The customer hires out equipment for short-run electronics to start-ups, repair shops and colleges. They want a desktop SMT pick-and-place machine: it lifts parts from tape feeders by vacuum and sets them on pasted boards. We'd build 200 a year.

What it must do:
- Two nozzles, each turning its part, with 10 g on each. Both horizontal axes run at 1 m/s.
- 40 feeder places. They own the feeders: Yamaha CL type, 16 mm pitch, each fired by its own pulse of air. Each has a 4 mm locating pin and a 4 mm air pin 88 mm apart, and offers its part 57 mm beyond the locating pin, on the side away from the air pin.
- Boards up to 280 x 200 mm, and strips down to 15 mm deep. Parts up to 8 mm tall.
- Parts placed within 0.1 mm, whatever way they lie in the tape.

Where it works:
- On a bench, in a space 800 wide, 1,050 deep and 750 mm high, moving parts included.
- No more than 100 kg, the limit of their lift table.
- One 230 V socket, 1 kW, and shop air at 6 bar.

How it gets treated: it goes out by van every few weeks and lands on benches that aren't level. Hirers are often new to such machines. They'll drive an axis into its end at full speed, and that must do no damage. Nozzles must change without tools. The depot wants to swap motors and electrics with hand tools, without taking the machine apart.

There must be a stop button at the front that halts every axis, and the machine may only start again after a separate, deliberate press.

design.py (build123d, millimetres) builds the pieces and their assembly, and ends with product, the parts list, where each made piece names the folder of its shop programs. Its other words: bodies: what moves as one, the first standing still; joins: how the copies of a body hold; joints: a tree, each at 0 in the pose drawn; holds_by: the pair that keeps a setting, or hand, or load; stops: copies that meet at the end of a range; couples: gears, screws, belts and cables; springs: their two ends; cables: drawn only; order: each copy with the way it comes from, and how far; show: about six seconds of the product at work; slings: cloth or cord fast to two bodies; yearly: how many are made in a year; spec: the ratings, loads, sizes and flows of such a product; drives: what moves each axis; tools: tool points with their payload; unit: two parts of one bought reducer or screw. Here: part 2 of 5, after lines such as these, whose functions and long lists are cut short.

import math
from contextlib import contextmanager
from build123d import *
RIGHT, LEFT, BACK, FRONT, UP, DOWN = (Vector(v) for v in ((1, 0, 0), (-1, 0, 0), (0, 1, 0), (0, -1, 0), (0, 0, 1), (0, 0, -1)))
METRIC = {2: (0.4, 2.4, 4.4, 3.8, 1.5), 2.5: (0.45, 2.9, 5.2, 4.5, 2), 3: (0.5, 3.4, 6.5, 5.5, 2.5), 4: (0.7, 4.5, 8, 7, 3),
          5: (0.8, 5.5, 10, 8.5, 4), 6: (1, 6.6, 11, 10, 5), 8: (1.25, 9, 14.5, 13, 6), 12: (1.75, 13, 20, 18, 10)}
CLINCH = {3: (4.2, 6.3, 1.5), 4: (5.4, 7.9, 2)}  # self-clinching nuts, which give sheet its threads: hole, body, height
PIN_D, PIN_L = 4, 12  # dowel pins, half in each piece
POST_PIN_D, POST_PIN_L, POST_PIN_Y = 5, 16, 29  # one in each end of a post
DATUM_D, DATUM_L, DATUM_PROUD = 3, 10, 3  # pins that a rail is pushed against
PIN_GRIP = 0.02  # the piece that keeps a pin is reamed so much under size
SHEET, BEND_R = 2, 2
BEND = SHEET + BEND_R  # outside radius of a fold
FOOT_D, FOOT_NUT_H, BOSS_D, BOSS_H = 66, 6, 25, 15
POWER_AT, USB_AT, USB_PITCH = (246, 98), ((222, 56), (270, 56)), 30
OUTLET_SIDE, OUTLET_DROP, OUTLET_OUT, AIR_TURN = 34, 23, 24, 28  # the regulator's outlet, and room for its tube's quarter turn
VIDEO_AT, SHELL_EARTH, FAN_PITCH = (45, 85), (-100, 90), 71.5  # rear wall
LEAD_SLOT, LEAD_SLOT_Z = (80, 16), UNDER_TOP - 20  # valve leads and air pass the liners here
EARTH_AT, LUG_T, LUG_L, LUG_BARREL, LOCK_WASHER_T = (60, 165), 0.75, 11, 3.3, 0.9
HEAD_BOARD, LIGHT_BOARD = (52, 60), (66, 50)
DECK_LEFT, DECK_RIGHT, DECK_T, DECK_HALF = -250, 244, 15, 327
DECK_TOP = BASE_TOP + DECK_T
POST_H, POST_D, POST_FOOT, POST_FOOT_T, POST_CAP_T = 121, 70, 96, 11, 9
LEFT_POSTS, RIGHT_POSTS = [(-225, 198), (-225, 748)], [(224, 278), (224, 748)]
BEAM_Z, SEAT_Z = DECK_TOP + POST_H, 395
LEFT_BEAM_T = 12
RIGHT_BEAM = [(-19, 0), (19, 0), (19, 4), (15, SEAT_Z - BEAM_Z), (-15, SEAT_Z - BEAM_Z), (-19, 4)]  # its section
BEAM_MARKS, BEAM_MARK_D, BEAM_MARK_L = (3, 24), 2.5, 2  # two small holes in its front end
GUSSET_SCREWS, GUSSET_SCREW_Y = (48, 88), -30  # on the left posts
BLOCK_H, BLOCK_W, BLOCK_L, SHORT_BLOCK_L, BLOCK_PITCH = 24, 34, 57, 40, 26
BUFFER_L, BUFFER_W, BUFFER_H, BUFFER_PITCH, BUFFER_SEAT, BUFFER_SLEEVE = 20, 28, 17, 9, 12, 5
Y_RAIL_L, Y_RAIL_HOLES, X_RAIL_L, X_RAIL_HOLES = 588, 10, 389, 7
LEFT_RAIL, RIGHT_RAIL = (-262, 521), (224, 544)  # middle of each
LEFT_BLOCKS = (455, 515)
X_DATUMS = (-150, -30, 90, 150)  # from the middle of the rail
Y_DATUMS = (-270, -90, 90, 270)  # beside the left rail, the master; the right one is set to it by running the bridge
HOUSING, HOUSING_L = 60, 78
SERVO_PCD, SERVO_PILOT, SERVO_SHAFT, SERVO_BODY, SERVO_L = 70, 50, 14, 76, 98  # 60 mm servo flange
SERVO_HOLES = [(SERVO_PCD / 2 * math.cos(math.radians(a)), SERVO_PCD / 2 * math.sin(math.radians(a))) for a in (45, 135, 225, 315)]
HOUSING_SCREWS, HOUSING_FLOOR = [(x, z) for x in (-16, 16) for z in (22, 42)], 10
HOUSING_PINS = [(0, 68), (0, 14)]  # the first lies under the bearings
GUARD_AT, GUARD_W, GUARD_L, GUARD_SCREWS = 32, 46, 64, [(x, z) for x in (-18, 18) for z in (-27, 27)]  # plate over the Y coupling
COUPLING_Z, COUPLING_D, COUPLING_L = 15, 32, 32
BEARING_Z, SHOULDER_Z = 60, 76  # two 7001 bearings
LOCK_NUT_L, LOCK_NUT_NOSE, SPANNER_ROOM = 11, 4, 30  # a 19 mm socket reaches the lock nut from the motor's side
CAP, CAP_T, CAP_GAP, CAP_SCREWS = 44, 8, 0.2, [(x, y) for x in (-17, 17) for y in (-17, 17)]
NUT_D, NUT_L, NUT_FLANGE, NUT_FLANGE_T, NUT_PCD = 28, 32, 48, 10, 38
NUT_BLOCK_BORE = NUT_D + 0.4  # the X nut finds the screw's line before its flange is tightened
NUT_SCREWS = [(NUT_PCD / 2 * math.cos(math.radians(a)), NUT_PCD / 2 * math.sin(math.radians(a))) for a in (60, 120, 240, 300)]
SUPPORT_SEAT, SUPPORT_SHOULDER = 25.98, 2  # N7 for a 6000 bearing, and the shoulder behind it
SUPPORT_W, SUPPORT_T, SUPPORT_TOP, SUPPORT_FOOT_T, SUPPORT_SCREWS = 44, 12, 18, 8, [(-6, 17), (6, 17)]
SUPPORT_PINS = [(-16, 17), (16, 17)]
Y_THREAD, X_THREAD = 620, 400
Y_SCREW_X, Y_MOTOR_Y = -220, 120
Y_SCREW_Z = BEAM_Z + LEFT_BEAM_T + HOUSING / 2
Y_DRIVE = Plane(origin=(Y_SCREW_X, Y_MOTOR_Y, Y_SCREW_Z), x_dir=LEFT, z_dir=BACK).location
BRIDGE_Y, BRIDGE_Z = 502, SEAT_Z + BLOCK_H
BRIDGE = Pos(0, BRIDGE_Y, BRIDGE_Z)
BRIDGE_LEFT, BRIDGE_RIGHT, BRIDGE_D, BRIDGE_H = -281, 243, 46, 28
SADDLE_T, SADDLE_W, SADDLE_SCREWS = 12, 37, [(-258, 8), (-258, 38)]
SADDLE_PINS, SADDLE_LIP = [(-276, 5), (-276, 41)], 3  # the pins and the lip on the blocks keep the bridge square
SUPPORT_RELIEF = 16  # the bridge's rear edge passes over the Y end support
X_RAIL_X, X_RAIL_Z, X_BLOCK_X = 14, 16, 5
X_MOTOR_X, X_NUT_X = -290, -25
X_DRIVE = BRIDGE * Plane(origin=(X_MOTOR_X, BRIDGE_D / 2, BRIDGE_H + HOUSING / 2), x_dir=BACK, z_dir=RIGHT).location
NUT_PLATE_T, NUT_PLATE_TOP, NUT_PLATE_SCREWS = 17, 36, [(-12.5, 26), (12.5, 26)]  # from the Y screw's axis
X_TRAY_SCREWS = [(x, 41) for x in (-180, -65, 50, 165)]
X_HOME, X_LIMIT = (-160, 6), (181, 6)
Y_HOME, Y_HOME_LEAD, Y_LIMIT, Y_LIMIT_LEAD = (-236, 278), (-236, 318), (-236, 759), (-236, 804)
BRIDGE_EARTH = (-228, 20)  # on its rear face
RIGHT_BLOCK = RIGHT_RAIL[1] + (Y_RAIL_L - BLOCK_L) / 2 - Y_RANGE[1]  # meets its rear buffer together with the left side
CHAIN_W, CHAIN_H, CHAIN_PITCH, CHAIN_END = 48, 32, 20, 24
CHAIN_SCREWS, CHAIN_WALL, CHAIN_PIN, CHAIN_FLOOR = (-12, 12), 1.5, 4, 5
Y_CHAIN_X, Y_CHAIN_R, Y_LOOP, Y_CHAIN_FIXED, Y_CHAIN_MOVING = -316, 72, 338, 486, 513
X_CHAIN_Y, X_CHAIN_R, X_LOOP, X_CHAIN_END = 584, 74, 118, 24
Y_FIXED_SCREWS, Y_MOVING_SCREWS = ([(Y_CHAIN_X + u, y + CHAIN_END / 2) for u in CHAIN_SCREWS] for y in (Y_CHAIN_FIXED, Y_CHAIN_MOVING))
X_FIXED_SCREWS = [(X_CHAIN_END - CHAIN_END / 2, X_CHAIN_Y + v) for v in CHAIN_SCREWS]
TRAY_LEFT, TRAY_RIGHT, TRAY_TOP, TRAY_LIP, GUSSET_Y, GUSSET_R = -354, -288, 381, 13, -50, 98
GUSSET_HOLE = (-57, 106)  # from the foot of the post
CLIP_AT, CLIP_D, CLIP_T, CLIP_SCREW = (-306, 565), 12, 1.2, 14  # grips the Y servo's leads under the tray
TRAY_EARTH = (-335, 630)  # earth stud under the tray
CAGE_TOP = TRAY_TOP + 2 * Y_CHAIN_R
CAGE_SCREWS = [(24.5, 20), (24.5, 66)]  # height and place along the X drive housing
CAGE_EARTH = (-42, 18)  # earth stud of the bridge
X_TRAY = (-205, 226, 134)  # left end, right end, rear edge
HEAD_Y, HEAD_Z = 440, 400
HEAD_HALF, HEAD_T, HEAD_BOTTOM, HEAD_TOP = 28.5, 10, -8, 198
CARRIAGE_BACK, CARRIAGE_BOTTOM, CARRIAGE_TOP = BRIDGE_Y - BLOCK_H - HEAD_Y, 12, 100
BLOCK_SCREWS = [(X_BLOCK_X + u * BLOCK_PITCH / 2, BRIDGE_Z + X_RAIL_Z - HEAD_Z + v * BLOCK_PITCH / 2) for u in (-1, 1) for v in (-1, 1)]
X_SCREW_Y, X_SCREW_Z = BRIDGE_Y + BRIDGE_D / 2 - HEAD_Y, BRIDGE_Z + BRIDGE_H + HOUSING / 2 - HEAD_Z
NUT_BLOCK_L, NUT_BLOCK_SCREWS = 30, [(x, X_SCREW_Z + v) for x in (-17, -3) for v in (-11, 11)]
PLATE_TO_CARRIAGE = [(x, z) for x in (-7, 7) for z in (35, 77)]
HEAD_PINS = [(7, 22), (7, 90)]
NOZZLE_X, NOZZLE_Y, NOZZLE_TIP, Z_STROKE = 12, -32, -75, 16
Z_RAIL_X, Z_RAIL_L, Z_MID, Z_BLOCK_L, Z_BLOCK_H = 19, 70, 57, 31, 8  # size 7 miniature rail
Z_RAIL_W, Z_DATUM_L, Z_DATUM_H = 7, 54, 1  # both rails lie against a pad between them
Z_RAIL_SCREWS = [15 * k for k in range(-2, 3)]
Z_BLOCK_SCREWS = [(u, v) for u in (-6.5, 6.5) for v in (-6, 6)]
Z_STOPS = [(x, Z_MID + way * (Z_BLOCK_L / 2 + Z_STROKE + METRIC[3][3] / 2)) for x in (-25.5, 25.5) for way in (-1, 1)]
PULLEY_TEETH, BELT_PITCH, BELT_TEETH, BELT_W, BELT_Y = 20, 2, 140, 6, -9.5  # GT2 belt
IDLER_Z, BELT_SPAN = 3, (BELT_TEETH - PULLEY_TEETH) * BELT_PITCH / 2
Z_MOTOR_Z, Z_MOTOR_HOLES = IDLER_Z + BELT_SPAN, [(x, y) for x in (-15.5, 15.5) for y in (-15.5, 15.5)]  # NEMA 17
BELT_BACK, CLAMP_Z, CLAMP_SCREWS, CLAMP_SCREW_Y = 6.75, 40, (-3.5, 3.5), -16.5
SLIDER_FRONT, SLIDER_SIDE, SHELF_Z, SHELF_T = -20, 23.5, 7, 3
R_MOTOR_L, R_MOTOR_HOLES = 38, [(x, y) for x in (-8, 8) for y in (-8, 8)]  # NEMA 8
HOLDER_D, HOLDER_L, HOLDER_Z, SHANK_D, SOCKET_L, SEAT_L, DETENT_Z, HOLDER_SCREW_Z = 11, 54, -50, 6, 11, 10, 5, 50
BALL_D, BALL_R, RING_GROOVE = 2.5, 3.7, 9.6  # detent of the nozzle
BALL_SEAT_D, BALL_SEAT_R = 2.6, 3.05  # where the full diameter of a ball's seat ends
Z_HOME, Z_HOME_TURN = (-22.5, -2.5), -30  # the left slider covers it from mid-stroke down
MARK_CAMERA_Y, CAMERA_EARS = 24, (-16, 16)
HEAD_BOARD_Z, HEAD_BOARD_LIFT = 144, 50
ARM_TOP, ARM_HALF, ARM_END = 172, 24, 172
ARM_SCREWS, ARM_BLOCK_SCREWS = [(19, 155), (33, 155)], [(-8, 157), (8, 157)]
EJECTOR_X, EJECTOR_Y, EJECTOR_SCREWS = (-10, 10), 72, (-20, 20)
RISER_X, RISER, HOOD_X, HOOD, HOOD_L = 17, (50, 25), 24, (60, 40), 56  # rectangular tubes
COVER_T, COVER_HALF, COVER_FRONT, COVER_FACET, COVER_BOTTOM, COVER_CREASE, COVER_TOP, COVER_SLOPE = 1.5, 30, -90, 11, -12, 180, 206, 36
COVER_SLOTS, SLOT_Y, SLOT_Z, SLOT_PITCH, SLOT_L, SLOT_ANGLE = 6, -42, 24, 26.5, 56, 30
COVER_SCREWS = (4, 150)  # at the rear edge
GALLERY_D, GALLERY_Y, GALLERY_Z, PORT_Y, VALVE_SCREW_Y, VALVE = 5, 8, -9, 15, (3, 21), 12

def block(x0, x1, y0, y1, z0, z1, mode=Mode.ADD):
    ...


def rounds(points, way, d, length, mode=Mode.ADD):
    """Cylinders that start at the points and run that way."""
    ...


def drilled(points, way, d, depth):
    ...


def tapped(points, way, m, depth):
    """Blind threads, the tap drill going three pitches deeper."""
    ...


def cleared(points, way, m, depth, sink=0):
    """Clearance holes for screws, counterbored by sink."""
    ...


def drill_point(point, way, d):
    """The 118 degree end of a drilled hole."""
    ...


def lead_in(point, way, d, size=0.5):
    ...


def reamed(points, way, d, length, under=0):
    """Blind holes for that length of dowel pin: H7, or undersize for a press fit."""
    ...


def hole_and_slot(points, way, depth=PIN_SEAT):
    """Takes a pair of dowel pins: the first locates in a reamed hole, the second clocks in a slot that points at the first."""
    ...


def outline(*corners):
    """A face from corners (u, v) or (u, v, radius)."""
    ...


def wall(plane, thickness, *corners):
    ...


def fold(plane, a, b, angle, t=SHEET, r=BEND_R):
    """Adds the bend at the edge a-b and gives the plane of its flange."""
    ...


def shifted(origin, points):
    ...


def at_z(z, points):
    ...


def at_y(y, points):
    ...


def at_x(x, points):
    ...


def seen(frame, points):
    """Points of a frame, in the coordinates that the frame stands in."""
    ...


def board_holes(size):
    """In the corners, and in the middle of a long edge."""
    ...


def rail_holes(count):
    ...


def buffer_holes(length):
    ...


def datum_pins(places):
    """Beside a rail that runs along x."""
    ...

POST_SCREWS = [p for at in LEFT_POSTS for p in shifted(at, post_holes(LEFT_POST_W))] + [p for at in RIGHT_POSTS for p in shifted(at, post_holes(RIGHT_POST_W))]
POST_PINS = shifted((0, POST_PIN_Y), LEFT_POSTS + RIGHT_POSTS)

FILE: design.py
def rail_threads(rail, z):
    x, y = rail
    tapped([(x, y + v, z) for v in rail_holes(Y_RAIL_HOLES)], DOWN, 4, 10)
    tapped([(x, y + v, z) for v in buffer_holes(Y_RAIL_L)], DOWN, 3, 9)


LEFT_RAIL_AT = Plane(origin=(*LEFT_RAIL, SEAT_Z), x_dir=BACK, z_dir=UP).location
Y_END, X_END = Y_DRIVE * Pos(0, 0, SHOULDER_Z + Y_THREAD), X_DRIVE * Pos(0, 0, SHOULDER_Z + X_THREAD)
under_drive = lambda frame, points: [(p.X, p.Y) for p in seen(frame, at_y(0, points))]


def make_left_beam():
    x, y = LEFT_RAIL
    outer, land, inner = x - BUFFER_W / 2, x + BUFFER_W / 2, Y_SCREW_X + HOUSING / 2
    start, end = y - Y_RAIL_L / 2 - BUFFER_L, Y_MOTOR_Y + SHOULDER_Z + Y_THREAD + SUPPORT_T + 10
    with BuildPart() as beam:
        wall(Plane.XY, LEFT_BEAM_T, (inner - HOUSING, Y_MOTOR_Y), (inner, Y_MOTOR_Y), (inner, end), (outer, end), (outer, start), (inner - HOUSING, start, 9))
        block(outer, land, start, end, 0, SEAT_Z - BEAM_Z)
        rail_threads(LEFT_RAIL, SEAT_Z - BEAM_Z)
        drilled(at_z(0, POST_SCREWS[:8]), UP, 5, LEFT_BEAM_T)
        reamed(at_z(0, POST_PINS[:2]), UP, POST_PIN_D, POST_PIN_L / 2, PIN_GRIP)
        reamed(seen(Pos(0, 0, -BEAM_Z) * LEFT_RAIL_AT, at_z(0, datum_pins(Y_DATUMS))), DOWN, DATUM_D, DATUM_L - DATUM_PROUD, PIN_GRIP)
        drilled(at_z(0, under_drive(Y_DRIVE, HOUSING_SCREWS)), UP, 5, LEFT_BEAM_T)
        drilled(at_z(0, under_drive(Y_END, SUPPORT_SCREWS)), UP, 4, LEFT_BEAM_T)
        reamed(at_z(LEFT_BEAM_T, under_drive(Y_DRIVE, HOUSING_PINS) + under_drive(Y_END, SUPPORT_PINS)), DOWN, PIN_D, PIN_L / 2, PIN_GRIP)
        drilled(at_z(0, [Y_HOME, Y_LIMIT]), UP, 3, LEFT_BEAM_T)
        drilled(at_z(0, [Y_HOME_LEAD, Y_LIMIT_LEAD]), UP, 12, LEFT_BEAM_T)
    return beam.part


def make_right_beam():
    """Extruded with stock on the rail's seat and the posts' seat, which are milled."""
    x, y = RIGHT_RAIL
    high = SEAT_Z - BEAM_Z
    with BuildPart() as beam:
        with BuildSketch(Plane.XZ.offset(-y)):
            with Locations((x, 0)):
                Polygon(*RIGHT_BEAM, align=None)
        extrude(amount=Y_RAIL_L / 2 + BUFFER_L, both=True)
        rail_threads(RIGHT_RAIL, high)
        tapped(at_z(0, POST_SCREWS[8:]), UP, 5, 12)
        reamed(at_z(0, POST_PINS[2:]), UP, POST_PIN_D, POST_PIN_L / 2, PIN_GRIP)
        drilled([(x, y - Y_RAIL_L / 2 - BUFFER_L, z) for z in BEAM_MARKS], BACK, BEAM_MARK_D, BEAM_MARK_L)
    return beam.part


def make_buffer():
    with BuildPart() as buffer:
        with BuildSketch():
            RectangleRounded(BUFFER_L, BUFFER_W, 2)
        extrude(amount=BUFFER_H, taper=1)
        with BuildSketch():
            with GridLocations(0, 16, 1, 2):
                RectangleRounded(13, 5, 1.5)  # cored out
        extrude(amount=BUFFER_H - 3.5, taper=1, mode=Mode.SUBTRACT)
        screws = [(u * BUFFER_PITCH / 2, 0, BUFFER_H) for u in (-1, 1)]
        drilled(screws, DOWN, METRIC[3][2], BUFFER_H - BUFFER_SEAT)
        drilled(screws, DOWN, BUFFER_SLEEVE, BUFFER_H)  # the screws clamp steel sleeves, which take the blow
    return buffer.part


def make_drive_housing():
    """Carries the servo, the coupling and the fixed bearings of a screw; the same on X and Y."""
    half = HOUSING / 2
    with BuildPart() as housing:
        block(-half, half, -half, half, 0, HOUSING_L)
        with BuildSketch(Plane.YZ):
            with Locations((0, 32)):
                RectangleRounded(HOUSING - 2 * HOUSING_FLOOR, 44, 7)
        extrude(amount=half, both=True, mode=Mode.SUBTRACT)
        with BuildSketch(Plane.XZ):
            with Locations((0, 32)):
                RectangleRounded(42, 44, 7)
        extrude(amount=-half, mode=Mode.SUBTRACT)
        drilled([(0, 0, 0)], UP, SERVO_PILOT, 3.5)
        lead_in((0, 0, 0), UP, SERVO_PILOT)
        drilled([(0, 0, 0)], UP, COUPLING_D + 4, 12)
        drilled([(0, 0, 0)], UP, SPANNER_ROOM, BEARING_Z - LOCK_NUT_NOSE + 1)
        drilled([(0, 0, HOUSING_L)], DOWN, 24, 30)
        drilled([(0, 0, HOUSING_L)], DOWN, 28, HOUSING_L - BEARING_Z)  # H7 for two 7001 bearings
        lead_in((0, 0, HOUSING_L), DOWN, 28)
        tapped(at_z(0, SERVO_HOLES), UP, 5, 10)
        tapped(at_z(HOUSING_L, CAP_SCREWS), DOWN, 4, 9)
        cleared(at_y(-half, HOUSING_SCREWS), BACK, 5, HOUSING_FLOOR)
        hole_and_slot(at_y(-half, HOUSING_PINS), BACK)
        tapped(at_y(half, shifted((0, GUARD_AT), GUARD_SCREWS)), FRONT, 3, 7)
        for way in (LEFT, RIGHT):
            tapped(at_x(-way.X * half, CAGE_SCREWS), way, 3, 5)
    return housing.part


def make_coupling_guard():
    with BuildPart() as guard:
        with BuildSketch():
            RectangleRounded(GUARD_W, GUARD_L, 3)
            RectangleRounded(22, 34, 4, mode=Mode.SUBTRACT)  # a key reaches the coupling's clamp screws
        extrude(amount=SHEET)
        cleared(at_z(0, GUARD_SCREWS), UP, 3, SHEET)
    return guard.part


def make_bearing_cap():
    with BuildPart() as cap:
        with BuildSketch():
            RectangleRounded(CAP, CAP, 5)
        extrude(amount=CAP_T)
        rounds([(0, 0, 0)], DOWN, 27.9, HOUSING_L - SHOULDER_Z + CAP_GAP)  # presses the outer rings before the flange can seat
        drilled([(0, 0, CAP_T)], DOWN, 22, CAP_T + HOUSING_L - SHOULDER_Z + CAP_GAP)
        cleared(at_z(0, CAP_SCREWS), UP, 4, CAP_T)
    return cap.part


def make_end_support():
    """The floating end of a screw, whose journal can slide each way in a 6000 bearing."""
    base = -HOUSING / 2
    with BuildPart() as support:
        with BuildSketch():
            Polygon((-SUPPORT_W / 2, base), (SUPPORT_W / 2, base), (SUPPORT_W / 2, SUPPORT_TOP - 4), (SUPPORT_W / 2 - 4, SUPPORT_TOP), (4 - SUPPORT_W / 2, SUPPORT_TOP), (-SUPPORT_W / 2, SUPPORT_TOP - 4), align=None)
        extrude(amount=SUPPORT_T)
        block(-SUPPORT_W / 2, SUPPORT_W / 2, base, base + SUPPORT_FOOT_T, 0, SUPPORT_T + 10)
        drilled([(0, 0, 0)], UP, 22, SUPPORT_T)
        drilled([(0, 0, SUPPORT_T)], DOWN, SUPPORT_SEAT, SUPPORT_T - SUPPORT_SHOULDER)
        lead_in((0, 0, SUPPORT_T), DOWN, SUPPORT_SEAT)
        cleared(at_y(base, SUPPORT_SCREWS), BACK, 4, SUPPORT_FOOT_T)
        hole_and_slot(at_y(base, SUPPORT_PINS), BACK, SUPPORT_FOOT_T)
    return support.part


def make_nut_plate():
    """Joins the Y nut to the bridge's face; y is up and z runs back along the screw."""
    with BuildPart() as plate:
        wall(Plane.XY, NUT_PLATE_T, (-18.5, -22, 2), (20, -22, 2), (20, NUT_PLATE_TOP, 2), (-18.5, NUT_PLATE_TOP, 2))
        drilled([(0, 0, 0)], UP, NUT_D, NUT_PLATE_T)
        lead_in((0, 0, 0), UP, NUT_D)
        tapped(at_z(0, NUT_SCREWS), UP, 4, 11)
        cleared(at_z(0, NUT_PLATE_SCREWS), UP, 5, NUT_PLATE_T)
    return plate.part


SADDLE_TO_BLOCKS = [(LEFT_RAIL[0] + u * BLOCK_PITCH / 2, y - BRIDGE_Y) for u in (-1, 1) for y in LEFT_BLOCKS]
BRIDGE_TO_BLOCK = [(RIGHT_RAIL[0] + u * BLOCK_PITCH / 2, RIGHT_BLOCK - BRIDGE_Y + v * BLOCK_PITCH / 2) for u in (-1, 1) for v in (-1, 1)]


def make_saddle():
    front = LEFT_BLOCKS[0] - BRIDGE_Y - 12
    with BuildPart() as saddle:
        block(BRIDGE_LEFT, BRIDGE_LEFT + SADDLE_W, front, BRIDGE_D, 0, SADDLE_T)
        block(BRIDGE_LEFT, LEFT_RAIL[0] - BLOCK_W / 2, front, BRIDGE_D, -SADDLE_LIP, 0)
        hole_and_slot(at_z(SADDLE_T, SADDLE_PINS), DOWN)
        cleared(at_z(SADDLE_T, SADDLE_TO_BLOCKS), DOWN, 4, SADDLE_T, 4.5)
        drilled(at_z(0, SADDLE_SCREWS), UP, 5, SADDLE_T)
    return saddle.part


def make_y_tray():
    start, end = (y + GUSSET_Y for _, y in LEFT_POSTS)
    floor = Plane.XY.offset(-SHEET)
    with BuildPart() as tray:
        wall(floor, SHEET, (TRAY_LEFT + BEND, start), (TRAY_RIGHT, start), (TRAY_RIGHT, end + 8), (TRAY_LEFT + BEND, end + 8))
        lip = fold(floor, (TRAY_LEFT + BEND, start), (TRAY_LEFT + BEND, end + 8), 90)
        wall(lip, SHEET, (0, 0), (end + 8 - start, 0), (end + 8 - start, TRAY_LIP - BEND_R, 3), (0, TRAY_LIP - BEND_R, 3))
        drilled(at_z(0, Y_FIXED_SCREWS + shifted(CLIP_AT, [(-CLIP_SCREW, 0)])), DOWN, CLINCH[4][0], SHEET)
        drilled(at_z(0, [TRAY_EARTH]), DOWN, 4, SHEET)
    return tray.part


def make_gusset():
    """Quarter-round bracket under the Y tray; the origin is on the post's outer face, level with the deck's top."""
    top, left = TRAY_TOP - SHEET - DECK_TOP, TRAY_LEFT + 2 - DECK_LEFT
    low, high = top - GUSSET_R, POST_H - 18
    face = Plane(origin=(0, 0, 0), x_dir=LEFT, z_dir=BACK)
    with BuildPart() as gusset:
        wall(face, SHEET, (BEND, low), (-left, low, GUSSET_R - 4), (-left, top), (DECK_LEFT - TRAY_RIGHT - 6, top), (DECK_LEFT - TRAY_RIGHT - 6, high + 12), (BEND + 6, high + 12), (BEND + 6, high), (BEND, high))
        flange = fold(face, (BEND, low), (BEND, high), 90)
        wall(flange, SHEET, (0, 0), (high - low, 0), (high - low, 22, 3), (0, 22, 3))
        drilled(at_y(0, [GUSSET_HOLE]), BACK, 36, SHEET)
        cleared([(0, GUSSET_SCREW_Y - GUSSET_Y, z) for z in GUSSET_SCREWS], LEFT, 4, SHEET)
    return gusset.part


# ---------------------------------------------------------------- X axis

X_RAIL_AT = Plane(origin=(X_RAIL_X, 0, X_RAIL_Z), x_dir=RIGHT, z_dir=FRONT).location


def make_bridge():
    drive, end = BRIDGE.inverse() * X_DRIVE, BRIDGE.inverse() * X_END
    relief, clear = BRIDGE_D - SUPPORT_RELIEF, Y_SCREW_X + SUPPORT_W / 2 + 4
    with BuildPart() as bridge:
        block(BRIDGE_LEFT, BRIDGE_RIGHT, 0, BRIDGE_D, 0, BRIDGE_H)
        block(BRIDGE_LEFT, BRIDGE_LEFT + SADDLE_W + 0.5, 0, BRIDGE_D, 0, SADDLE_T, Mode.SUBTRACT)
        block(Y_SCREW_X - 16, Y_SCREW_X + 16, 0, BRIDGE_D, 0, 7, Mode.SUBTRACT)  # passes over the Y nut
        extrude(outline((BRIDGE_LEFT, relief), (clear, relief, 6.5), (clear, BRIDGE_D), (BRIDGE_LEFT, BRIDGE_D)), amount=SADDLE_T, dir=UP, mode=Mode.SUBTRACT)
        with BuildSketch():
            with Locations([(x, 27) for x in (-122, -7, 108)]):
                RectangleRounded(98, 19, 6)  # lightening pockets
        extrude(amount=20, mode=Mode.SUBTRACT)
        tapped([(X_RAIL_X + u, 0, X_RAIL_Z) for u in rail_holes(X_RAIL_HOLES)], BACK, 4, 10)
        tapped([(X_RAIL_X + u, 0, X_RAIL_Z) for u in buffer_holes(X_RAIL_L)], BACK, 3, 9)
        reamed(seen(X_RAIL_AT, at_z(0, datum_pins(X_DATUMS))), BACK, DATUM_D, DATUM_L - DATUM_PROUD, PIN_GRIP)
        tapped(at_y(0, shifted((Y_SCREW_X, Y_SCREW_Z - BRIDGE_Z), NUT_PLATE_SCREWS)), BACK, 5, 14.5)
        cleared(at_z(BRIDGE_H, SADDLE_SCREWS), DOWN, 5, BRIDGE_H, 6)
        reamed(at_z(SADDLE_T, SADDLE_PINS), UP, PIN_D, PIN_L / 2, PIN_GRIP)
        cleared(at_z(BRIDGE_H, BRIDGE_TO_BLOCK), DOWN, 4, BRIDGE_H, 7)
        tapped(at_z(BRIDGE_H, under_drive(drive, HOUSING_SCREWS)), DOWN, 5, 11)
        tapped(at_z(BRIDGE_H, under_drive(end, SUPPORT_SCREWS)), DOWN, 4, 9)
        reamed(at_z(BRIDGE_H, under_drive(drive, HOUSING_PINS) + under_drive(end, SUPPORT_PINS)), DOWN, PIN_D, PIN_L / 2, PIN_GRIP)
        tapped(at_z(BRIDGE_H, X_TRAY_SCREWS + [X_HOME, X_LIMIT]), DOWN, 3, 7)
        tapped(at_y(BRIDGE_D, [BRIDGE_EARTH]), FRONT, 4, 10)
    return bridge.part


def make_chain_cage():
    """Stands over the X coupling and carries the moving end of the Y chain; the origin is on its top, over the motor flange."""
    half, leg, tongue = HOUSING / 2 - BEND_R, CAGE_TOP - X_DRIVE.position.Z - CAGE_SCREWS[0][0] + 7 - BEND, Y_CHAIN_X - CHAIN_W / 2 - 4 - X_MOTOR_X
    top = Plane.XY.offset(-SHEET)
    with BuildPart() as cage:
        wall(top, SHEET, (tongue, 4 - half, 3), (2, 4 - half), (2, -half), (HOUSING_L, -half), (HOUSING_L, half), (2, half), (2, half - 4), (tongue, half - 4, 3))
        for a, b in (((2, half), (HOUSING_L, half)), ((HOUSING_L, -half), (2, -half))):
            side = fold(top, a, b, -90)
            wall(side, SHEET, (0, 0), (HOUSING_L - 2, 0), (HOUSING_L - 2, leg, 3), (0, leg, 3))
            with BuildSketch(side):
                with Locations((HOUSING_L / 2 - 1, 9.5)):
                    RectangleRounded(46, 10, 3)
            extrude(amount=SHEET, mode=Mode.SUBTRACT)
        with BuildSketch(top):
            with Locations((HOUSING_L / 2 + 1, 0)):
                RectangleRounded(52, 38, 4)
        extrude(amount=SHEET, mode=Mode.SUBTRACT)
        cleared([(z, -HOUSING, X_DRIVE.position.Z + v - CAGE_TOP) for v, z in CAGE_SCREWS], BACK, 3, 2 * HOUSING)
        drilled(at_z(0, shifted((-X_MOTOR_X, -X_DRIVE.position.Y), Y_MOVING_SCREWS)), DOWN, CLINCH[4][0], SHEET)
        drilled(at_z(0, [CAGE_EARTH]), DOWN, 4, SHEET)
    return cage.part


def make_x_tray():
    left, right, back = X_TRAY
    with BuildPart() as tray:
        wall(Plane.XY, SHEET, (left + 10, 36, 2), (176, 36, 2), (176, BRIDGE_D + 2, 2), (right, BRIDGE_D + 2, 3), (right, back - BEND), (left, back - BEND), (left, BRIDGE_D + 2, 3), (left + 10, BRIDGE_D + 2, 2))
        lip = fold(Plane.XY, (left, back - BEND), (right, back - BEND), 90)
        wall(lip, SHEET, (0, 0), (right - left, 0), (right - left, 8, 3), (0, 8, 3))
        cleared(at_z(0, X_TRAY_SCREWS), UP, 3, SHEET)
        cleared(at_z(0, shifted((0, -BRIDGE_Y), X_FIXED_SCREWS)), UP, 4, SHEET)
    return tray.part


# ---------------------------------------------------------------- head

HEAD_BOARD_POSTS = shifted((0, HEAD_BOARD_Z), board_holes(HEAD_BOARD))
HOOD_SCREWS = shifted((0, -HEAD_Y), X_FIXED_SCREWS)
X_NUT_SCREWS = shifted((X_SCREW_Y, X_SCREW_Z), NUT_SCREWS)


def make_head_carriage():
    deep = CARRIAGE_BACK - HEAD_T
    with BuildPart() as carriage:
        block(X_NUT_X, 27, HEAD_T, CARRIAGE_BACK, CARRIAGE_BOTTOM, CARRIAGE_TOP)
        block(X_NUT_X + NUT_BLOCK_L, 27, HEAD_T + 14, CARRIAGE_BACK, X_SCREW_Z - 20, CARRIAGE_TOP, Mode.SUBTRACT)
        fillet(carriage.edges().filter_by(Axis.Y).sort_by_distance((X_NUT_X + NUT_BLOCK_L, CARRIAGE_BACK, X_SCREW_Z - 20))[0], 6)
        cleared(at_y(HEAD_T, BLOCK_SCREWS), BACK, 4, deep, 16)
        cleared(at_y(HEAD_T, NUT_BLOCK_SCREWS), BACK, 5, deep, 16)
        tapped(at_y(HEAD_T, PLATE_TO_CARRIAGE), BACK, 4, 8)
        reamed(at_y(HEAD_T, HEAD_PINS), BACK, PIN_D, PIN_L / 2, PIN_GRIP)
        tapped([(x, MARK_CAMERA_Y, CARRIAGE_BOTTOM) for x in CAMERA_EARS], UP, 3, 4)
    return carriage.part

def make_nut_block():
    with BuildPart() as piece:
        wall(Plane.YZ.offset(X_NUT_X), NUT_BLOCK_L, (CARRIAGE_BACK, X_SCREW_Z - 22), (X_SCREW_Y + 20, X_SCREW_Z - 22, 8), (X_SCREW_Y + 20, X_SCREW_Z + 22, 8), (CARRIAGE_BACK, X_SCREW_Z + 22))
        drilled([(X_NUT_X, X_SCREW_Y, X_SCREW_Z)], RIGHT, NUT_BLOCK_BORE, NUT_BLOCK_L)
        lead_in((X_NUT_X, X_SCREW_Y, X_SCREW_Z), RIGHT, NUT_BLOCK_BORE)
        tapped(at_x(X_NUT_X, X_NUT_SCREWS), RIGHT, 4, 11)
        tapped(at_y(CARRIAGE_BACK, NUT_BLOCK_SCREWS), BACK, 5, 14)
    return piece.part


def make_head_plate():
    with BuildPart() as plate:
        block(-HEAD_HALF, HEAD_HALF, 0, HEAD_T, HEAD_BOTTOM, HEAD_TOP)
        block(Z_RAIL_W / 2 - Z_RAIL_X, Z_RAIL_X - Z_RAIL_W / 2, -Z_DATUM_H, 0, Z_MID - Z_DATUM_L / 2, Z_MID + Z_DATUM_L / 2)
        with BuildSketch(Plane.XZ):
            with Locations((0, Z_MOTOR_Z)):
                SlotOverall(25, 23, rotation=90)  # the motor slides to tighten the belt
                with Locations(Z_MOTOR_HOLES):
                    SlotOverall(5.4, 3.4, rotation=90)
            with Locations((0, ARM_TOP + 12)):
                RectangleRounded(34, 18, 4)  # tubes and leads
        extrude(amount=-HEAD_T, mode=Mode.SUBTRACT)
        cleared(at_y(-Z_DATUM_H, PLATE_TO_CARRIAGE), BACK, 4, HEAD_T + Z_DATUM_H, 5 + Z_DATUM_H)
        hole_and_slot(at_y(HEAD_T, HEAD_PINS), FRONT)
        cleared(at_y(0, ARM_BLOCK_SCREWS), BACK, 5, HEAD_T)
        tapped([(x, 0, Z_MID + v) for x in (-Z_RAIL_X, Z_RAIL_X) for v in Z_RAIL_SCREWS], BACK, 2, 5)
        drilled(at_y(0, Z_STOPS + HEAD_BOARD_POSTS + [(0, IDLER_Z), Z_HOME]), BACK, 3, HEAD_T)
        for way in (LEFT, RIGHT):
            tapped([(-way.X * HEAD_HALF, HEAD_T / 2, z) for z in COVER_SCREWS], way, 3, 6)
    return plate.part


def slider(side):
    """Rides on a miniature block, is clamped to one strand of the belt, and carries a rotation motor."""
    top, step = Z_MID + Z_BLOCK_L / 2, CLAMP_Z + 7
    with BuildPart() as piece:
        wall(Plane.XZ.offset(Z_BLOCK_H), -SLIDER_FRONT - Z_BLOCK_H, (9, SHELF_Z), (SLIDER_SIDE, SHELF_Z), (SLIDER_SIDE, step), (Z_RAIL_X + 9, step), (Z_RAIL_X + 9, top), (9, top),
             (9, step), (BELT_BACK, step), (BELT_BACK, CLAMP_Z - 7), (9, CLAMP_Z - 7))
        block(2 * NOZZLE_X - SLIDER_SIDE, SLIDER_SIDE, NOZZLE_Y - 11, SLIDER_FRONT, SHELF_Z, SHELF_Z + SHELF_T)
        drilled([(NOZZLE_X, NOZZLE_Y, SHELF_Z)], UP, 15, SHELF_T)
        cleared(at_z(SHELF_Z, shifted((NOZZLE_X, NOZZLE_Y), R_MOTOR_HOLES)), UP, 2, SHELF_T)
        cleared([(Z_RAIL_X + v, SLIDER_FRONT, Z_MID + u) for u, v in Z_BLOCK_SCREWS], BACK, 2, 12, 2)
        cleared([(SLIDER_SIDE, CLAMP_SCREW_Y, CLAMP_Z + v) for v in CLAMP_SCREWS], LEFT, 2.5, SLIDER_SIDE)
        if side < 0:
            mirror(about=Plane.YZ, mode=Mode.REPLACE)
    return piece.part


def make_right_slider():
    return slider(1)


def make_left_slider():
    return slider(-1)


def make_belt_clamp():
    """Its heel lies on the slider at z = 0, the grooves of its toe take six of the belt's teeth."""
    with BuildPart() as clamp:
        block(-7, 7, -3, 9, 0, 4)
        block(-7, 7, 3.2, 9, 0, 0.6, Mode.SUBTRACT)
        with BuildSketch():
            with Locations((0, 7)):
                with GridLocations(BELT_PITCH, 0, 8, 1):
                    SlotCenterToCenter(6, 1.25, rotation=90)
        extrude(amount=1.3, mode=Mode.SUBTRACT)
        drilled([(u, 0, 0) for u in CLAMP_SCREWS], UP, 2.5, 4)
    return clamp.part


def make_nozzle_holder():
    with BuildPart() as holder:
        rounds([(0, 0, 0)], UP, HOLDER_D, HOLDER_L)
        chamfer(holder.edges().filter_by(GeomType.CIRCLE), 0.4)
        with BuildSketch(Plane.XY.offset(DETENT_Z - 1)):  # groove of the ring that presses the detent balls
            Circle(HOLDER_D)
            Circle(RING_GROOVE / 2, mode=Mode.SUBTRACT)
        extrude(amount=2, mode=Mode.SUBTRACT)
        drilled([(0, 0, 0)], UP, 3, HOLDER_L)
        drilled([(0, 0, 0)], UP, SHANK_D, SOCKET_L)
        drilled([(0, 0, HOLDER_L)], DOWN, 5, SEAT_L)
        for way in (LEFT, RIGHT):  # only the drill's point breaks into the socket, so the balls can't fall in
            drilled([way * BALL_SEAT_R + UP * DETENT_Z], way, BALL_SEAT_D, HOLDER_D / 2)
            drill_point(way * BALL_SEAT_R + UP * DETENT_Z, -way, BALL_SEAT_D)
        drilled([(0, -HOLDER_D / 2, HOLDER_SCREW_Z)], BACK, 3, HOLDER_D / 2)
    return holder.part


def make_arm_block():
    half = ARM_HALF - SHEET
    with BuildPart() as piece:
        block(-half, half, HEAD_T, HEAD_T + 32, Z_MOTOR_Z + 24, ARM_TOP - BEND)
        tapped(at_y(HEAD_T, ARM_BLOCK_SCREWS), BACK, 5, 11)
        for way in (LEFT, RIGHT):
            tapped(at_x(-way.X * half, ARM_SCREWS), way, 4, 7)
    return piece.part


def make_chain_arm():
    web, half, start = Plane.XY.offset(ARM_TOP - SHEET), ARM_HALF - BEND, HEAD_T + 1
    long = ARM_END - start
    edge = ((0, 0), (0, 22), (34, 22), (long, 8), (long, 0))
    with BuildPart() as arm:
        wall(web, SHEET, (-half, start), (half, start), (half, ARM_END), (-half, ARM_END))
        wall(fold(web, (-half, start), (-half, ARM_END), -90), SHEET, *edge)
        wall(fold(web, (half, ARM_END), (half, start), -90), SHEET, *[(long - u, v) for u, v in edge])
        cleared(at_x(-ARM_HALF, ARM_SCREWS), RIGHT, 4, 2 * ARM_HALF)
        cleared(at_z(ARM_TOP, HOOD_SCREWS), DOWN, 4, SHEET)
        drilled([(x, EJECTOR_Y + v, ARM_TOP) for x in EJECTOR_X for v in EJECTOR_SCREWS], DOWN, CLINCH[3][0], SHEET)
    return arm.part


def make_chain_riser():
    wide, high = RISER
    with BuildPart() as tube:
        with BuildSketch(Plane.XZ):
            Rectangle(wide, high)
            Rectangle(wide - 2 * SHEET, high - 2 * SHEET, mode=Mode.SUBTRACT)
        extrude(amount=HOOD_L / 2, both=True)
        with BuildSketch(Plane.YZ):
            with GridLocations(26, 0, 2, 1):
                RectangleRounded(19, 15, 3.5)
        extrude(amount=wide / 2, both=True, mode=Mode.SUBTRACT)
        cleared([(HOOD_SCREWS[0][0] - RISER_X, v, high / 2) for v in CHAIN_SCREWS], DOWN, 4, high)
    return tube.part


def make_chain_hood():
    wide, high = HOOD
    with BuildPart() as tube:
        with BuildSketch(Plane.YZ):
            Rectangle(wide, high)
            Rectangle(wide - 2 * SHEET, high - 2 * SHEET, mode=Mode.SUBTRACT)
        extrude(amount=HOOD_L / 2, both=True)
        block(X_CHAIN_END - HOOD_X, HOOD_L / 2, -wide / 2, wide / 2, -high / 2, SHEET - high / 2, Mode.SUBTRACT)  # the chain can dip beyond its last pin
        with BuildSketch(Plane.XZ.offset(wide / 2)):
            RectangleRounded(38, 24, 5)
        extrude(amount=-SHEET, mode=Mode.SUBTRACT)
        cleared([(HOOD_SCREWS[0][0] - HOOD_X, v, -high / 2) for v in CHAIN_SCREWS], UP, 4, SHEET)
    return tube.part


COVER_RISE = math.atan2(COVER_TOP - COVER_CREASE, COVER_SLOPE)


def make_head_cover():
    t, setback = COVER_T, 2 * COVER_T * math.tan(math.radians(22.5))
    half, facet = COVER_HALF - COVER_FACET - setback, COVER_FACET * math.sqrt(2) - 2 * setback
    under = lambda back: COVER_CREASE - COVER_BOTTOM + back * math.tan(COVER_RISE) - t / math.cos(COVER_RISE)  # the cap's underside
    start, top = COVER_FACET + setback, COVER_TOP - COVER_BOTTOM - t
    knee = (top - 0.5 - under(0)) / math.tan(COVER_RISE) - start
    front, low, high = Plane(origin=(0, COVER_FRONT, COVER_BOTTOM), x_dir=LEFT, z_dir=BACK), under(0), under(COVER_FACET - setback / math.sqrt(2))
    with BuildPart() as cover:
        wall(front, t, (-half, 0), (0, 0), (0, low), (-half, low))
        corner = fold(front, (-half, 0), (-half, low), 45, t, t)
        wall(corner, t, (0, 0), (low, 0), (high, facet), (0, facet))
        side = fold(corner, (0, facet), (high, facet), 45, t, t)
        wall(side, t, (0, 0), (under(start), 0), (top - 0.5, knee), (top, knee + 3), (top, HEAD_T - COVER_FRONT - start), (0, HEAD_T - COVER_FRONT - start))
        with BuildSketch(Plane.YZ.offset(COVER_HALF)):
            with Locations([(SLOT_Y, SLOT_Z + k * SLOT_PITCH) for k in range(COVER_SLOTS)]):
                SlotOverall(SLOT_L, 3.5, rotation=SLOT_ANGLE)
            with Locations([(HEAD_T / 2, z) for z in COVER_SCREWS]):
                Circle(METRIC[3][1] / 2)
        extrude(amount=-t, mode=Mode.SUBTRACT)
        mirror(about=Plane.YZ)
    return cover.part


def make_cover_cap():
    t, rise = COVER_T, math.degrees(COVER_RISE)
    setback = 2 * t * math.tan(COVER_RISE / 2)
    top, start, long = Plane.XY.offset(COVER_TOP - t), COVER_FRONT + COVER_SLOPE + setback, COVER_SLOPE / math.cos(COVER_RISE) - setback
    wide, corner = 2 * COVER_HALF, COVER_FACET / math.cos(COVER_RISE)
    with BuildPart() as cap:
        wall(top, t, (-COVER_HALF, start), (COVER_HALF, start), (COVER_HALF, HEAD_T), (-COVER_HALF, HEAD_T))
        slope = fold(top, (COVER_HALF, start), (-COVER_HALF, start), -rise, t, t)
        wall(slope, t, (0, 0), (wide, 0), (wide, long - corner), (wide - COVER_FACET, long), (COVER_FACET, long), (0, long - corner))
    return cap.part


# ---------------------------------------------------------------- bought parts

def hexagon(z, across, height, mode=Mode.ADD):
    extrude(Plane.XY.offset(z) * outline(*[(across / math.sqrt(3) * math.cos(k * math.pi / 3), across / math.sqrt(3) * math.sin(k * math.pi / 3)) for k in range(6)]), amount=height, dir=UP, mode=mode)


def stack(z, *steps, mode=Mode.ADD):
    """Steps (diameter, length) on the z axis, upward from z."""
    for d, length in steps:
        rounds([(0, 0, z)], UP, d, length, mode)
        z += length


def make_screw(standard, m, length):
    head, key = METRIC[m][3:]
    with BuildPart() as screw:
        stack(-length, (m, length))
        chamfer(screw.edges().sort_by(Axis.Z)[0], 0.12 * m)
        if standard == "ISO4762":
            stack(0, (head, m))
            chamfer(screw.edges().sort_by(Axis.Z)[-1], 0.08 * m)
            hexagon(0.45 * m, key, m, Mode.SUBTRACT)
        elif standard == "ISO7380":
            stack(0, (1.9 * m, 0.55 * m))
            fillet(screw.edges().sort_by(Axis.Z)[-1], 0.45 * m)
            hexagon(0.2 * m, key - 0.5, m, Mode.SUBTRACT)
        elif standard == "ISO10642":
            Cone(m / 2, 1.12 * m, 0.62 * m, align=(Align.CENTER, Align.CENTER, Align.MAX))
            hexagon(-0.4 * m, key - 0.5, m, Mode.SUBTRACT)
        else:
            hexagon(-0.4 * m, m / 2, m, Mode.SUBTRACT)
    return screw.part


def make_ring(bore, outside, width):
    with BuildPart() as ring:
        stack(0, (outside, width))
        drilled([(0, 0, 0)], UP, bore, width)
    return ring.part


def make_dowel(d, length):
    """Hardened, m6; the end at z = 0 goes in first."""
    with BuildPart() as pin:
        stack(0, (d + 0.008, length))
        chamfer(pin.edges().filter_by(GeomType.CIRCLE), 0.08 * d)
    return pin.part


def make_earth_lug():
    """Crimp ring terminal for M4; the wire leaves along x."""
    with BuildPart() as lug:
        stack(0, (8, LUG_T))
        block(0, LUG_L - 4.2, -1.4, 1.4, 0, LUG_T)
        drilled([(0, 0, 0)], UP, 4.3, LUG_T)
        rounds([(LUG_L, 0, LUG_BARREL / 2 + 0.05)], LEFT, LUG_BARREL, 4.8)
        drilled([(LUG_L, 0, LUG_BARREL / 2 + 0.05)], LEFT, LUG_BARREL - 2 * LUG_T, 4.8)
    return lug.part


def make_lock_washer():
    with BuildPart() as washer:
        add(make_ring(4.6, 7.6, LOCK_WASHER_T))
        with Locations(Pos(3.8, 0, LOCK_WASHER_T / 2) * Rot(30, 0, 0)):
            Box(3.8, 0.3, 4, mode=Mode.SUBTRACT)
    return washer.part


def make_nut(m, across, height):
    with BuildPart() as nut:
        hexagon(0, across, height)
        drilled([(0, 0, 0)], UP, m, height)
    return nut.part


def make_nylon_nut(m, across, height):
    with BuildPart() as nut:
        hexagon(0, across, 0.8 * m)
        stack(0, (across - 0.6, height))
        drilled([(0, 0, 0)], UP, m, height)
    return nut.part


def make_clinch_nut(m):
    hole, body, height = CLINCH[m]
    with BuildPart() as nut:
        stack(-0.9, (hole, 0.9), (body, height))
        drilled([(0, 0, height)], DOWN, m, height + 0.9)
    return nut.part


def make_stud(m, length):
    with BuildPart() as stud:
        stack(0, (m, length))
        chamfer(stud.edges().sort_by(Axis.Z)[-1], 0.12 * m)
    return stud.part


def make_standoff(m, length, stud):
    with BuildPart() as post:
        hexagon(0, METRIC[m][3], length)
        drilled([(0, 0, length)], DOWN, m, min(length, 10) - 1.5 if stud else length)
        if stud:
            stack(-stud, (m, stud))
    return post.part


def make_foot():
    with BuildPart() as foot:
        stack(0, (FOOT_D, 12))
        fillet(foot.edges().sort_by(Axis.Z)[0], 2)
        with Locations((0, 0, 12)):
            Cone(FOOT_D / 2 - 1, 14, 9, align=(Align.CENTER, Align.CENTER, Align.MIN))
        hexagon(21, 14, 4)
        stack(25, (12, 45))
    return foot.part


def make_grommet(hole, bore):
    with BuildPart() as grommet:
        stack(-SHEET - 2, (1.2 * hole, 2), (hole, SHEET), (1.2 * hole, 2))
        drilled([(0, 0, 2)], DOWN, bore, 8)
    return grommet.part


def make_slot_grommet():
    long, wide = LEAD_SLOT
    with BuildPart() as grommet:
        for z, more, high in ((-SHEET - 2, 4, 2), (-SHEET, 0, SHEET), (0, 4, 2)):
            with BuildSketch(Plane.XY.offset(z)):
                SlotOverall(long + more, wide + more)
                SlotOverall(long - 4, wide - 4, mode=Mode.SUBTRACT)
            extrude(amount=high)
    return grommet.part


def make_cable_clip():
    """P-clip, drawn shut; the cables run along y."""
    with BuildPart() as clip:
        rounds([(0, -5, CLIP_D / 2 + CLIP_T)], BACK, CLIP_D + 2 * CLIP_T, 10)
        block(0.5, CLIP_SCREW + 5, -5, 5, 0, 2 * CLIP_T)
        drilled([(0, -5, CLIP_D / 2 + CLIP_T)], BACK, CLIP_D, 10)
        drilled([(CLIP_SCREW, 0, 0)], UP, 4.4, 2 * CLIP_T)
    return clip.part


def make_button_body(collar, high, barrel, deep, pocket):
    with BuildPart() as body:
        stack(-deep, (barrel - 3, deep - 14), (barrel, 14), (collar, high))
        chamfer(body.edges().sort_by(Axis.Z)[-1], 0.8)
        drilled([(0, 0, high)], DOWN, pocket, 4)
        with Locations((0, 0, 2 - deep)):
            Torus(barrel / 2 - 1.9, 0.8)  # bead for the contact block
    return body.part


def make_button_cap(d, z):
    with BuildPart() as cap:
        stack(z - 4, (d, 4.8))
        fillet(cap.edges().sort_by(Axis.Z)[-1], 0.7)
    return cap.part


def make_mushroom():
    with BuildPart() as head:
        stack(5, (18, 10), (40, 12))
        fillet(head.edges().sort_by(Axis.Z)[-1], 4)
        with Locations((0, 0, 18.5)):
            with PolarLocations(20.6, 24):
                Cylinder(1.3, 8, mode=Mode.SUBTRACT)
    return head.part


def make_stop_contacts():
    with BuildPart() as contacts:
        block(-15, 15, -19, 19, -46, -20)
        drilled([(0, 0, -20)], DOWN, 19, 4)
        drilled([(0, 0, -21.2)], DOWN, 20, 1.6)
    return contacts.part


def make_panel_socket(wide):
    with BuildPart() as socket:
        with BuildSketch():
            SlotOverall(USB_PITCH + 9, 11)
        extrude(amount=-7)
        block(-9, 9, -5, 5, -26, 0)
        block(-wide / 2, wide / 2, -2.7, 2.7, -9, 0, Mode.SUBTRACT)
        block(-5.5, 5.5, 0.2, 2, -9, -0.5)
        drilled([(u * USB_PITCH / 2, 0, 0) for u in (-1, 1)], DOWN, 3, 7)
    return socket.part


IEC_INLET_SWITCH_W = 50  # overall width
IEC_INLET_SWITCH_H = 51.5  # overall height
IEC_INLET_SWITCH_CORE = 31  # width of the flange without its screw lugs
IEC_INLET_SWITCH_T = 3  # flange thickness
IEC_INLET_SWITCH_CUT_W = 27.5  # cut-out width
IEC_INLET_SWITCH_CUT_H = 47.5  # cut-out height
IEC_INLET_SWITCH_CUT_R = 2  # largest corner radius of the cut-out
IEC_INLET_SWITCH_SCREWS = [-20, 20]  # screws from the middle, along x; none if it snaps in
IEC_INLET_SWITCH_SCREW = 3.4  # screw hole, countersunk for M3
IEC_INLET_SWITCH_CLIPS = []  # sides with a snap, -1 and 1; none if it is screwed
IEC_INLET_SWITCH_PANEL = 5  # panel thickness (snap-in: exact, screwed: the most)
IEC_INLET_SWITCH_INLET_Y = -13.5  # middle of the inlet from the middle of the cut-out
IEC_INLET_SWITCH_FUSE_Y = [0.3]  # middle of the fuse drawer; none without a fuse
IEC_INLET_SWITCH_SWITCH_Y = 14  # middle of the switch
IEC_INLET_SWITCH_TILT = 9  # the rocker's tilt to either side
IEC_INLET_SWITCH_BEHIND = 24  # depth of the body behind the panel's outside
IEC_INLET_SWITCH_TAB = 4.8  # tab width, 0.8 thick
IEC_INLET_SWITCH_TAB_L = 8  # tab length


def make_iec_inlet_switch_inlet():
    floor = IEC_INLET_SWITCH_T - 16.5  # the pins stand on it
    with BuildPart() as inlet:
        with BuildSketch():
            RectangleRounded(IEC_INLET_SWITCH_CORE, IEC_INLET_SWITCH_H, 2)
            for x in IEC_INLET_SWITCH_SCREWS:
                with Locations((x, 0)):
                    Circle(IEC_INLET_SWITCH_W / 2 - abs(x))
            make_hull()
        extrude(amount=IEC_INLET_SWITCH_T)
        with BuildSketch():
            RectangleRounded(IEC_INLET_SWITCH_CUT_W - 0.4, IEC_INLET_SWITCH_CUT_H - 0.4, IEC_INLET_SWITCH_CUT_R + 0.3)
        extrude(amount=-IEC_INLET_SWITCH_BEHIND)
        with BuildSketch(Plane.XY.offset(IEC_INLET_SWITCH_T)):
            with Locations((0, IEC_INLET_SWITCH_INLET_Y)):
                Polygon((-12.3, -8.3), (12.3, -8.3), (12.3, 3.3), (7.3, 8.3), (-7.3, 8.3), (-12.3, 3.3), align=None)
        extrude(amount=-16.5, mode=Mode.SUBTRACT)
        with Locations((-7, IEC_INLET_SWITCH_INLET_Y - 2, floor - 0.5), (7, IEC_INLET_SWITCH_INLET_Y - 2, floor - 0.5), (0, IEC_INLET_SWITCH_INLET_Y + 2, floor - 0.5)):
            Box(2, 4, 15.5, align=(Align.CENTER, Align.CENTER, Align.MIN))
        with Locations((-7, IEC_INLET_SWITCH_INLET_Y - 2, -IEC_INLET_SWITCH_BEHIND), (7, IEC_INLET_SWITCH_INLET_Y - 2, -IEC_INLET_SWITCH_BEHIND), (0, IEC_INLET_SWITCH_INLET_Y + 2, -IEC_INLET_SWITCH_BEHIND), *[(x, IEC_INLET_SWITCH_SWITCH_Y + y, -IEC_INLET_SWITCH_BEHIND) for x in (-4, 4) for y in (-3.5, 3.5)]):
            Box(0.8, IEC_INLET_SWITCH_TAB, 2 * IEC_INLET_SWITCH_TAB_L)
        with Locations((0, IEC_INLET_SWITCH_SWITCH_Y, IEC_INLET_SWITCH_T)):
            Box(19.2, 13, 18, mode=Mode.SUBTRACT)  # the rocker's well
        for x in IEC_INLET_SWITCH_SCREWS:
            with Locations((x, 0, IEC_INLET_SWITCH_T)):
                CounterSinkHole(IEC_INLET_SWITCH_SCREW / 2, 3.2)
        for side in IEC_INLET_SWITCH_CLIPS:  # snaps that spring out behind the panel
            with BuildSketch(Plane.XZ):
                Polygon((side * (IEC_INLET_SWITCH_CUT_W / 2 - 0.5), -IEC_INLET_SWITCH_PANEL - 0.1), (side * (IEC_INLET_SWITCH_CUT_W / 2 + 1), -IEC_INLET_SWITCH_PANEL - 0.1), (side * (IEC_INLET_SWITCH_CUT_W / 2 - 0.5), -IEC_INLET_SWITCH_PANEL - 7), align=None)
            extrude(amount=4, both=True)
        for y in IEC_INLET_SWITCH_FUSE_Y:
            with BuildSketch(Plane.XY.offset(IEC_INLET_SWITCH_T)):
                with Locations((0, y)):
                    Rectangle(24, 8)
                    Rectangle(23, 7, mode=Mode.SUBTRACT)
                with Locations((0, y - 3)):
                    Rectangle(7, 2)  # notch to pull the drawer out
            extrude(amount=-1.5, mode=Mode.SUBTRACT)
    return inlet.part


def make_iec_inlet_switch_rocker():
    with BuildPart() as rocker:
        with BuildSketch(Plane.XZ):
            Polygon((-8.8, 3.2), (0, 1.8), (8.8, 3.2), (8.2, -3), (-8.2, -3), align=None)
        extrude(amount=6.3, both=True)
    return rocker.part.moved(Location((0, IEC_INLET_SWITCH_SWITCH_Y, IEC_INLET_SWITCH_T - 1), (0, -IEC_INLET_SWITCH_TILT, 0)))


def make_fan():
    with BuildPart() as fan:
        with BuildSketch():
            RectangleRounded(80, 80, 4)
            Circle(38.2, mode=Mode.SUBTRACT)
        extrude(amount=25)
        stack(0, (35, 23))
        block(-39, 39, -2, 2, 0, 3)
        with PolarLocations(0, 7):
            with Locations(Location((26, 0, 14), (50, 0, 0))):
                Box(20, 17, 1.2)
        drilled([(u * FAN_PITCH / 2, v * FAN_PITCH / 2, 0) for u in (-1, 1) for v in (-1, 1)], UP, 4.3, 25)
    return fan.part


def make_regulator():
    """Filter-regulator on its wall bracket; y is up."""
    with BuildPart() as unit:
        block(-20, 20, -20, 7, 0, 2)
        block(-20, 20, -38, -8, 2, 44)
        rounds([(0, -8, OUTLET_OUT)], BACK, 22, 34)
        rounds([(0, -38, OUTLET_OUT)], FRONT, 32, 52)
        rounds([(-OUTLET_SIDE, -OUTLET_DROP, OUTLET_OUT)], RIGHT, 13, 2 * OUTLET_SIDE)
        rounds([(0, -OUTLET_DROP, 44)], UP, 26, 10)
        cleared([(-14, 0, 0), (14, 0, 0)], UP, 4, 2)
    return unit.part


def make_cased_unit(length, width, height, ears, fins):
    """Electrical gear on a 2 mm foot with screw ears."""
    reach = [max(size / 2, max(abs(p[k]) for p in ears) + 6) for k, size in enumerate((length, width))]
    with BuildPart() as unit:
        block(-reach[0], reach[0], -reach[1], reach[1], 0, 2)
        block(-length / 2, length / 2, -width / 2, width / 2, 2, height)
        for k in range(fins):
            block(-length / 2, length / 2 - 25, (k + 0.75) * width / (fins + 1) - width / 2, (k + 1.25) * width / (fins + 1) - width / 2, height - 8, height, Mode.SUBTRACT)
        cleared(at_z(0, ears), UP, 4, 2)
    return unit.part


POWER_SUPPLY_ENCLOSED_L = 159  # length
POWER_SUPPLY_ENCLOSED_W = 97  # width
POWER_SUPPLY_ENCLOSED_H = 30  # height
POWER_SUPPLY_ENCLOSED_HOLES = [[-58.5, -38.5], [-58.5, 38.5], [58.5, -38.5], [58.5, 38.5]]  # threaded holes in the base, x and y
POWER_SUPPLY_ENCLOSED_THREAD = 3  # their thread
POWER_SUPPLY_ENCLOSED_SCREW_IN = 2  # how deep a screw may enter the base
POWER_SUPPLY_ENCLOSED_ENDS = 7  # screw terminals
POWER_SUPPLY_ENCLOSED_PITCH = 9.5  # terminals, centre to centre
POWER_SUPPLY_ENCLOSED_STEP = 17  # length of the terminals' end
POWER_SUPPLY_ENCLOSED_VENTS = [16, 10]  # ventilation holes along and across
POWER_SUPPLY_ENCLOSED_VENT_X = -8.5  # middle of the ventilation holes
POWER_SUPPLY_ENCLOSED_FAN = []  # fan diameter; none if it cools by itself


def make_power_supply_enclosed_supply():
    edge = POWER_SUPPLY_ENCLOSED_L / 2 - POWER_SUPPLY_ENCLOSED_STEP  # the cover ends here, the terminals begin
    side = -POWER_SUPPLY_ENCLOSED_W / 2 + 3 + POWER_SUPPLY_ENCLOSED_ENDS * POWER_SUPPLY_ENCLOSED_PITCH / 2  # middle of the terminals
    low = Align.CENTER, Align.CENTER, Align.MIN
    with BuildPart() as supply:
        with Locations((-POWER_SUPPLY_ENCLOSED_STEP / 2, 0, 0)):
            Box(POWER_SUPPLY_ENCLOSED_L - POWER_SUPPLY_ENCLOSED_STEP, POWER_SUPPLY_ENCLOSED_W, POWER_SUPPLY_ENCLOSED_H, align=low)
        Box(POWER_SUPPLY_ENCLOSED_L, POWER_SUPPLY_ENCLOSED_W, 1.5, align=low)
        with Locations((edge + POWER_SUPPLY_ENCLOSED_STEP / 2 - 1, side, 0)):
            Box(POWER_SUPPLY_ENCLOSED_STEP - 2, POWER_SUPPLY_ENCLOSED_ENDS * POWER_SUPPLY_ENCLOSED_PITCH + 1.5, POWER_SUPPLY_ENCLOSED_H - 13, align=low)
        with Locations(*[(edge + POWER_SUPPLY_ENCLOSED_STEP / 2 - 1, side + (k - POWER_SUPPLY_ENCLOSED_ENDS / 2) * POWER_SUPPLY_ENCLOSED_PITCH, 0) for k in range(POWER_SUPPLY_ENCLOSED_ENDS + 1)]):
            Box(POWER_SUPPLY_ENCLOSED_STEP - 2, 1.5, POWER_SUPPLY_ENCLOSED_H - 5, align=low)
        with Locations(*[(edge + POWER_SUPPLY_ENCLOSED_STEP / 2, side + (k + 0.5 - POWER_SUPPLY_ENCLOSED_ENDS / 2) * POWER_SUPPLY_ENCLOSED_PITCH, POWER_SUPPLY_ENCLOSED_H - 13) for k in range(POWER_SUPPLY_ENCLOSED_ENDS)]):
            Cylinder(POWER_SUPPLY_ENCLOSED_PITCH * 0.35, 2.5, align=low)  # terminal screws
        with Locations(*[(edge + POWER_SUPPLY_ENCLOSED_STEP / 2, side + (k + 0.5 - POWER_SUPPLY_ENCLOSED_ENDS / 2) * POWER_SUPPLY_ENCLOSED_PITCH, POWER_SUPPLY_ENCLOSED_H - 10.5) for k in range(POWER_SUPPLY_ENCLOSED_ENDS)]):
            Box(POWER_SUPPLY_ENCLOSED_PITCH * 0.6, 1, 1.6, mode=Mode.SUBTRACT)
        with Locations(Location((edge, POWER_SUPPLY_ENCLOSED_W / 2 - 5, POWER_SUPPLY_ENCLOSED_H / 2), (0, 90, 0))):
            Cylinder(2.5, 4, align=low)  # trims the output voltage
        with Locations((POWER_SUPPLY_ENCLOSED_VENT_X, 0, POWER_SUPPLY_ENCLOSED_H)):
            with GridLocations(8, 8, *POWER_SUPPLY_ENCLOSED_VENTS):
                Cylinder(2.5, 2, mode=Mode.SUBTRACT)
        for fan in POWER_SUPPLY_ENCLOSED_FAN:
            with BuildSketch(Plane.XY.offset(POWER_SUPPLY_ENCLOSED_H)):
                with Locations((-POWER_SUPPLY_ENCLOSED_L / 2 + fan / 2 + 8, 0)):
                    for r in (1, 0.78, 0.56):
                        Circle(r * fan / 2)
                        Circle(r * fan / 2 - 4, mode=Mode.SUBTRACT)
                    Rectangle(fan, 3, mode=Mode.SUBTRACT)
                    Rectangle(3, fan, mode=Mode.SUBTRACT)
            extrude(amount=-1, mode=Mode.SUBTRACT)
        with Locations(*[(x, y, 0) for x, y in POWER_SUPPLY_ENCLOSED_HOLES]):
            Cylinder(POWER_SUPPLY_ENCLOSED_THREAD / 2, POWER_SUPPLY_ENCLOSED_SCREW_IN, align=low, mode=Mode.SUBTRACT)
    return supply.part


def make_power_supply_enclosed_terminal_cover():
    edge = POWER_SUPPLY_ENCLOSED_L / 2 - POWER_SUPPLY_ENCLOSED_STEP
    with BuildPart() as cover:
        with Locations((edge + 0.3, -POWER_SUPPLY_ENCLOSED_W / 2 + 3 + POWER_SUPPLY_ENCLOSED_ENDS * POWER_SUPPLY_ENCLOSED_PITCH / 2, POWER_SUPPLY_ENCLOSED_H - 0.5)):
            Box(POWER_SUPPLY_ENCLOSED_STEP - 0.3, POWER_SUPPLY_ENCLOSED_ENDS * POWER_SUPPLY_ENCLOSED_PITCH + 1.5, 1.2, align=(Align.MIN, Align.CENTER, Align.MAX))
        with Locations((POWER_SUPPLY_ENCLOSED_L / 2, -POWER_SUPPLY_ENCLOSED_W / 2 + 3 + POWER_SUPPLY_ENCLOSED_ENDS * POWER_SUPPLY_ENCLOSED_PITCH / 2, POWER_SUPPLY_ENCLOSED_H - 0.5)):
            Box(1.2, POWER_SUPPLY_ENCLOSED_ENDS * POWER_SUPPLY_ENCLOSED_PITCH + 1.5, 7, align=(Align.MAX, Align.CENTER, Align.MAX))
    return cover.part


VALVE_PORTS = [(0, GALLERY_Y), (0, PORT_Y)]


def round_ports(width):
    return Pos(0, (GALLERY_Y + PORT_Y) / 2) * SlotCenterToCenter(PORT_Y - GALLERY_Y, width, rotation=90)
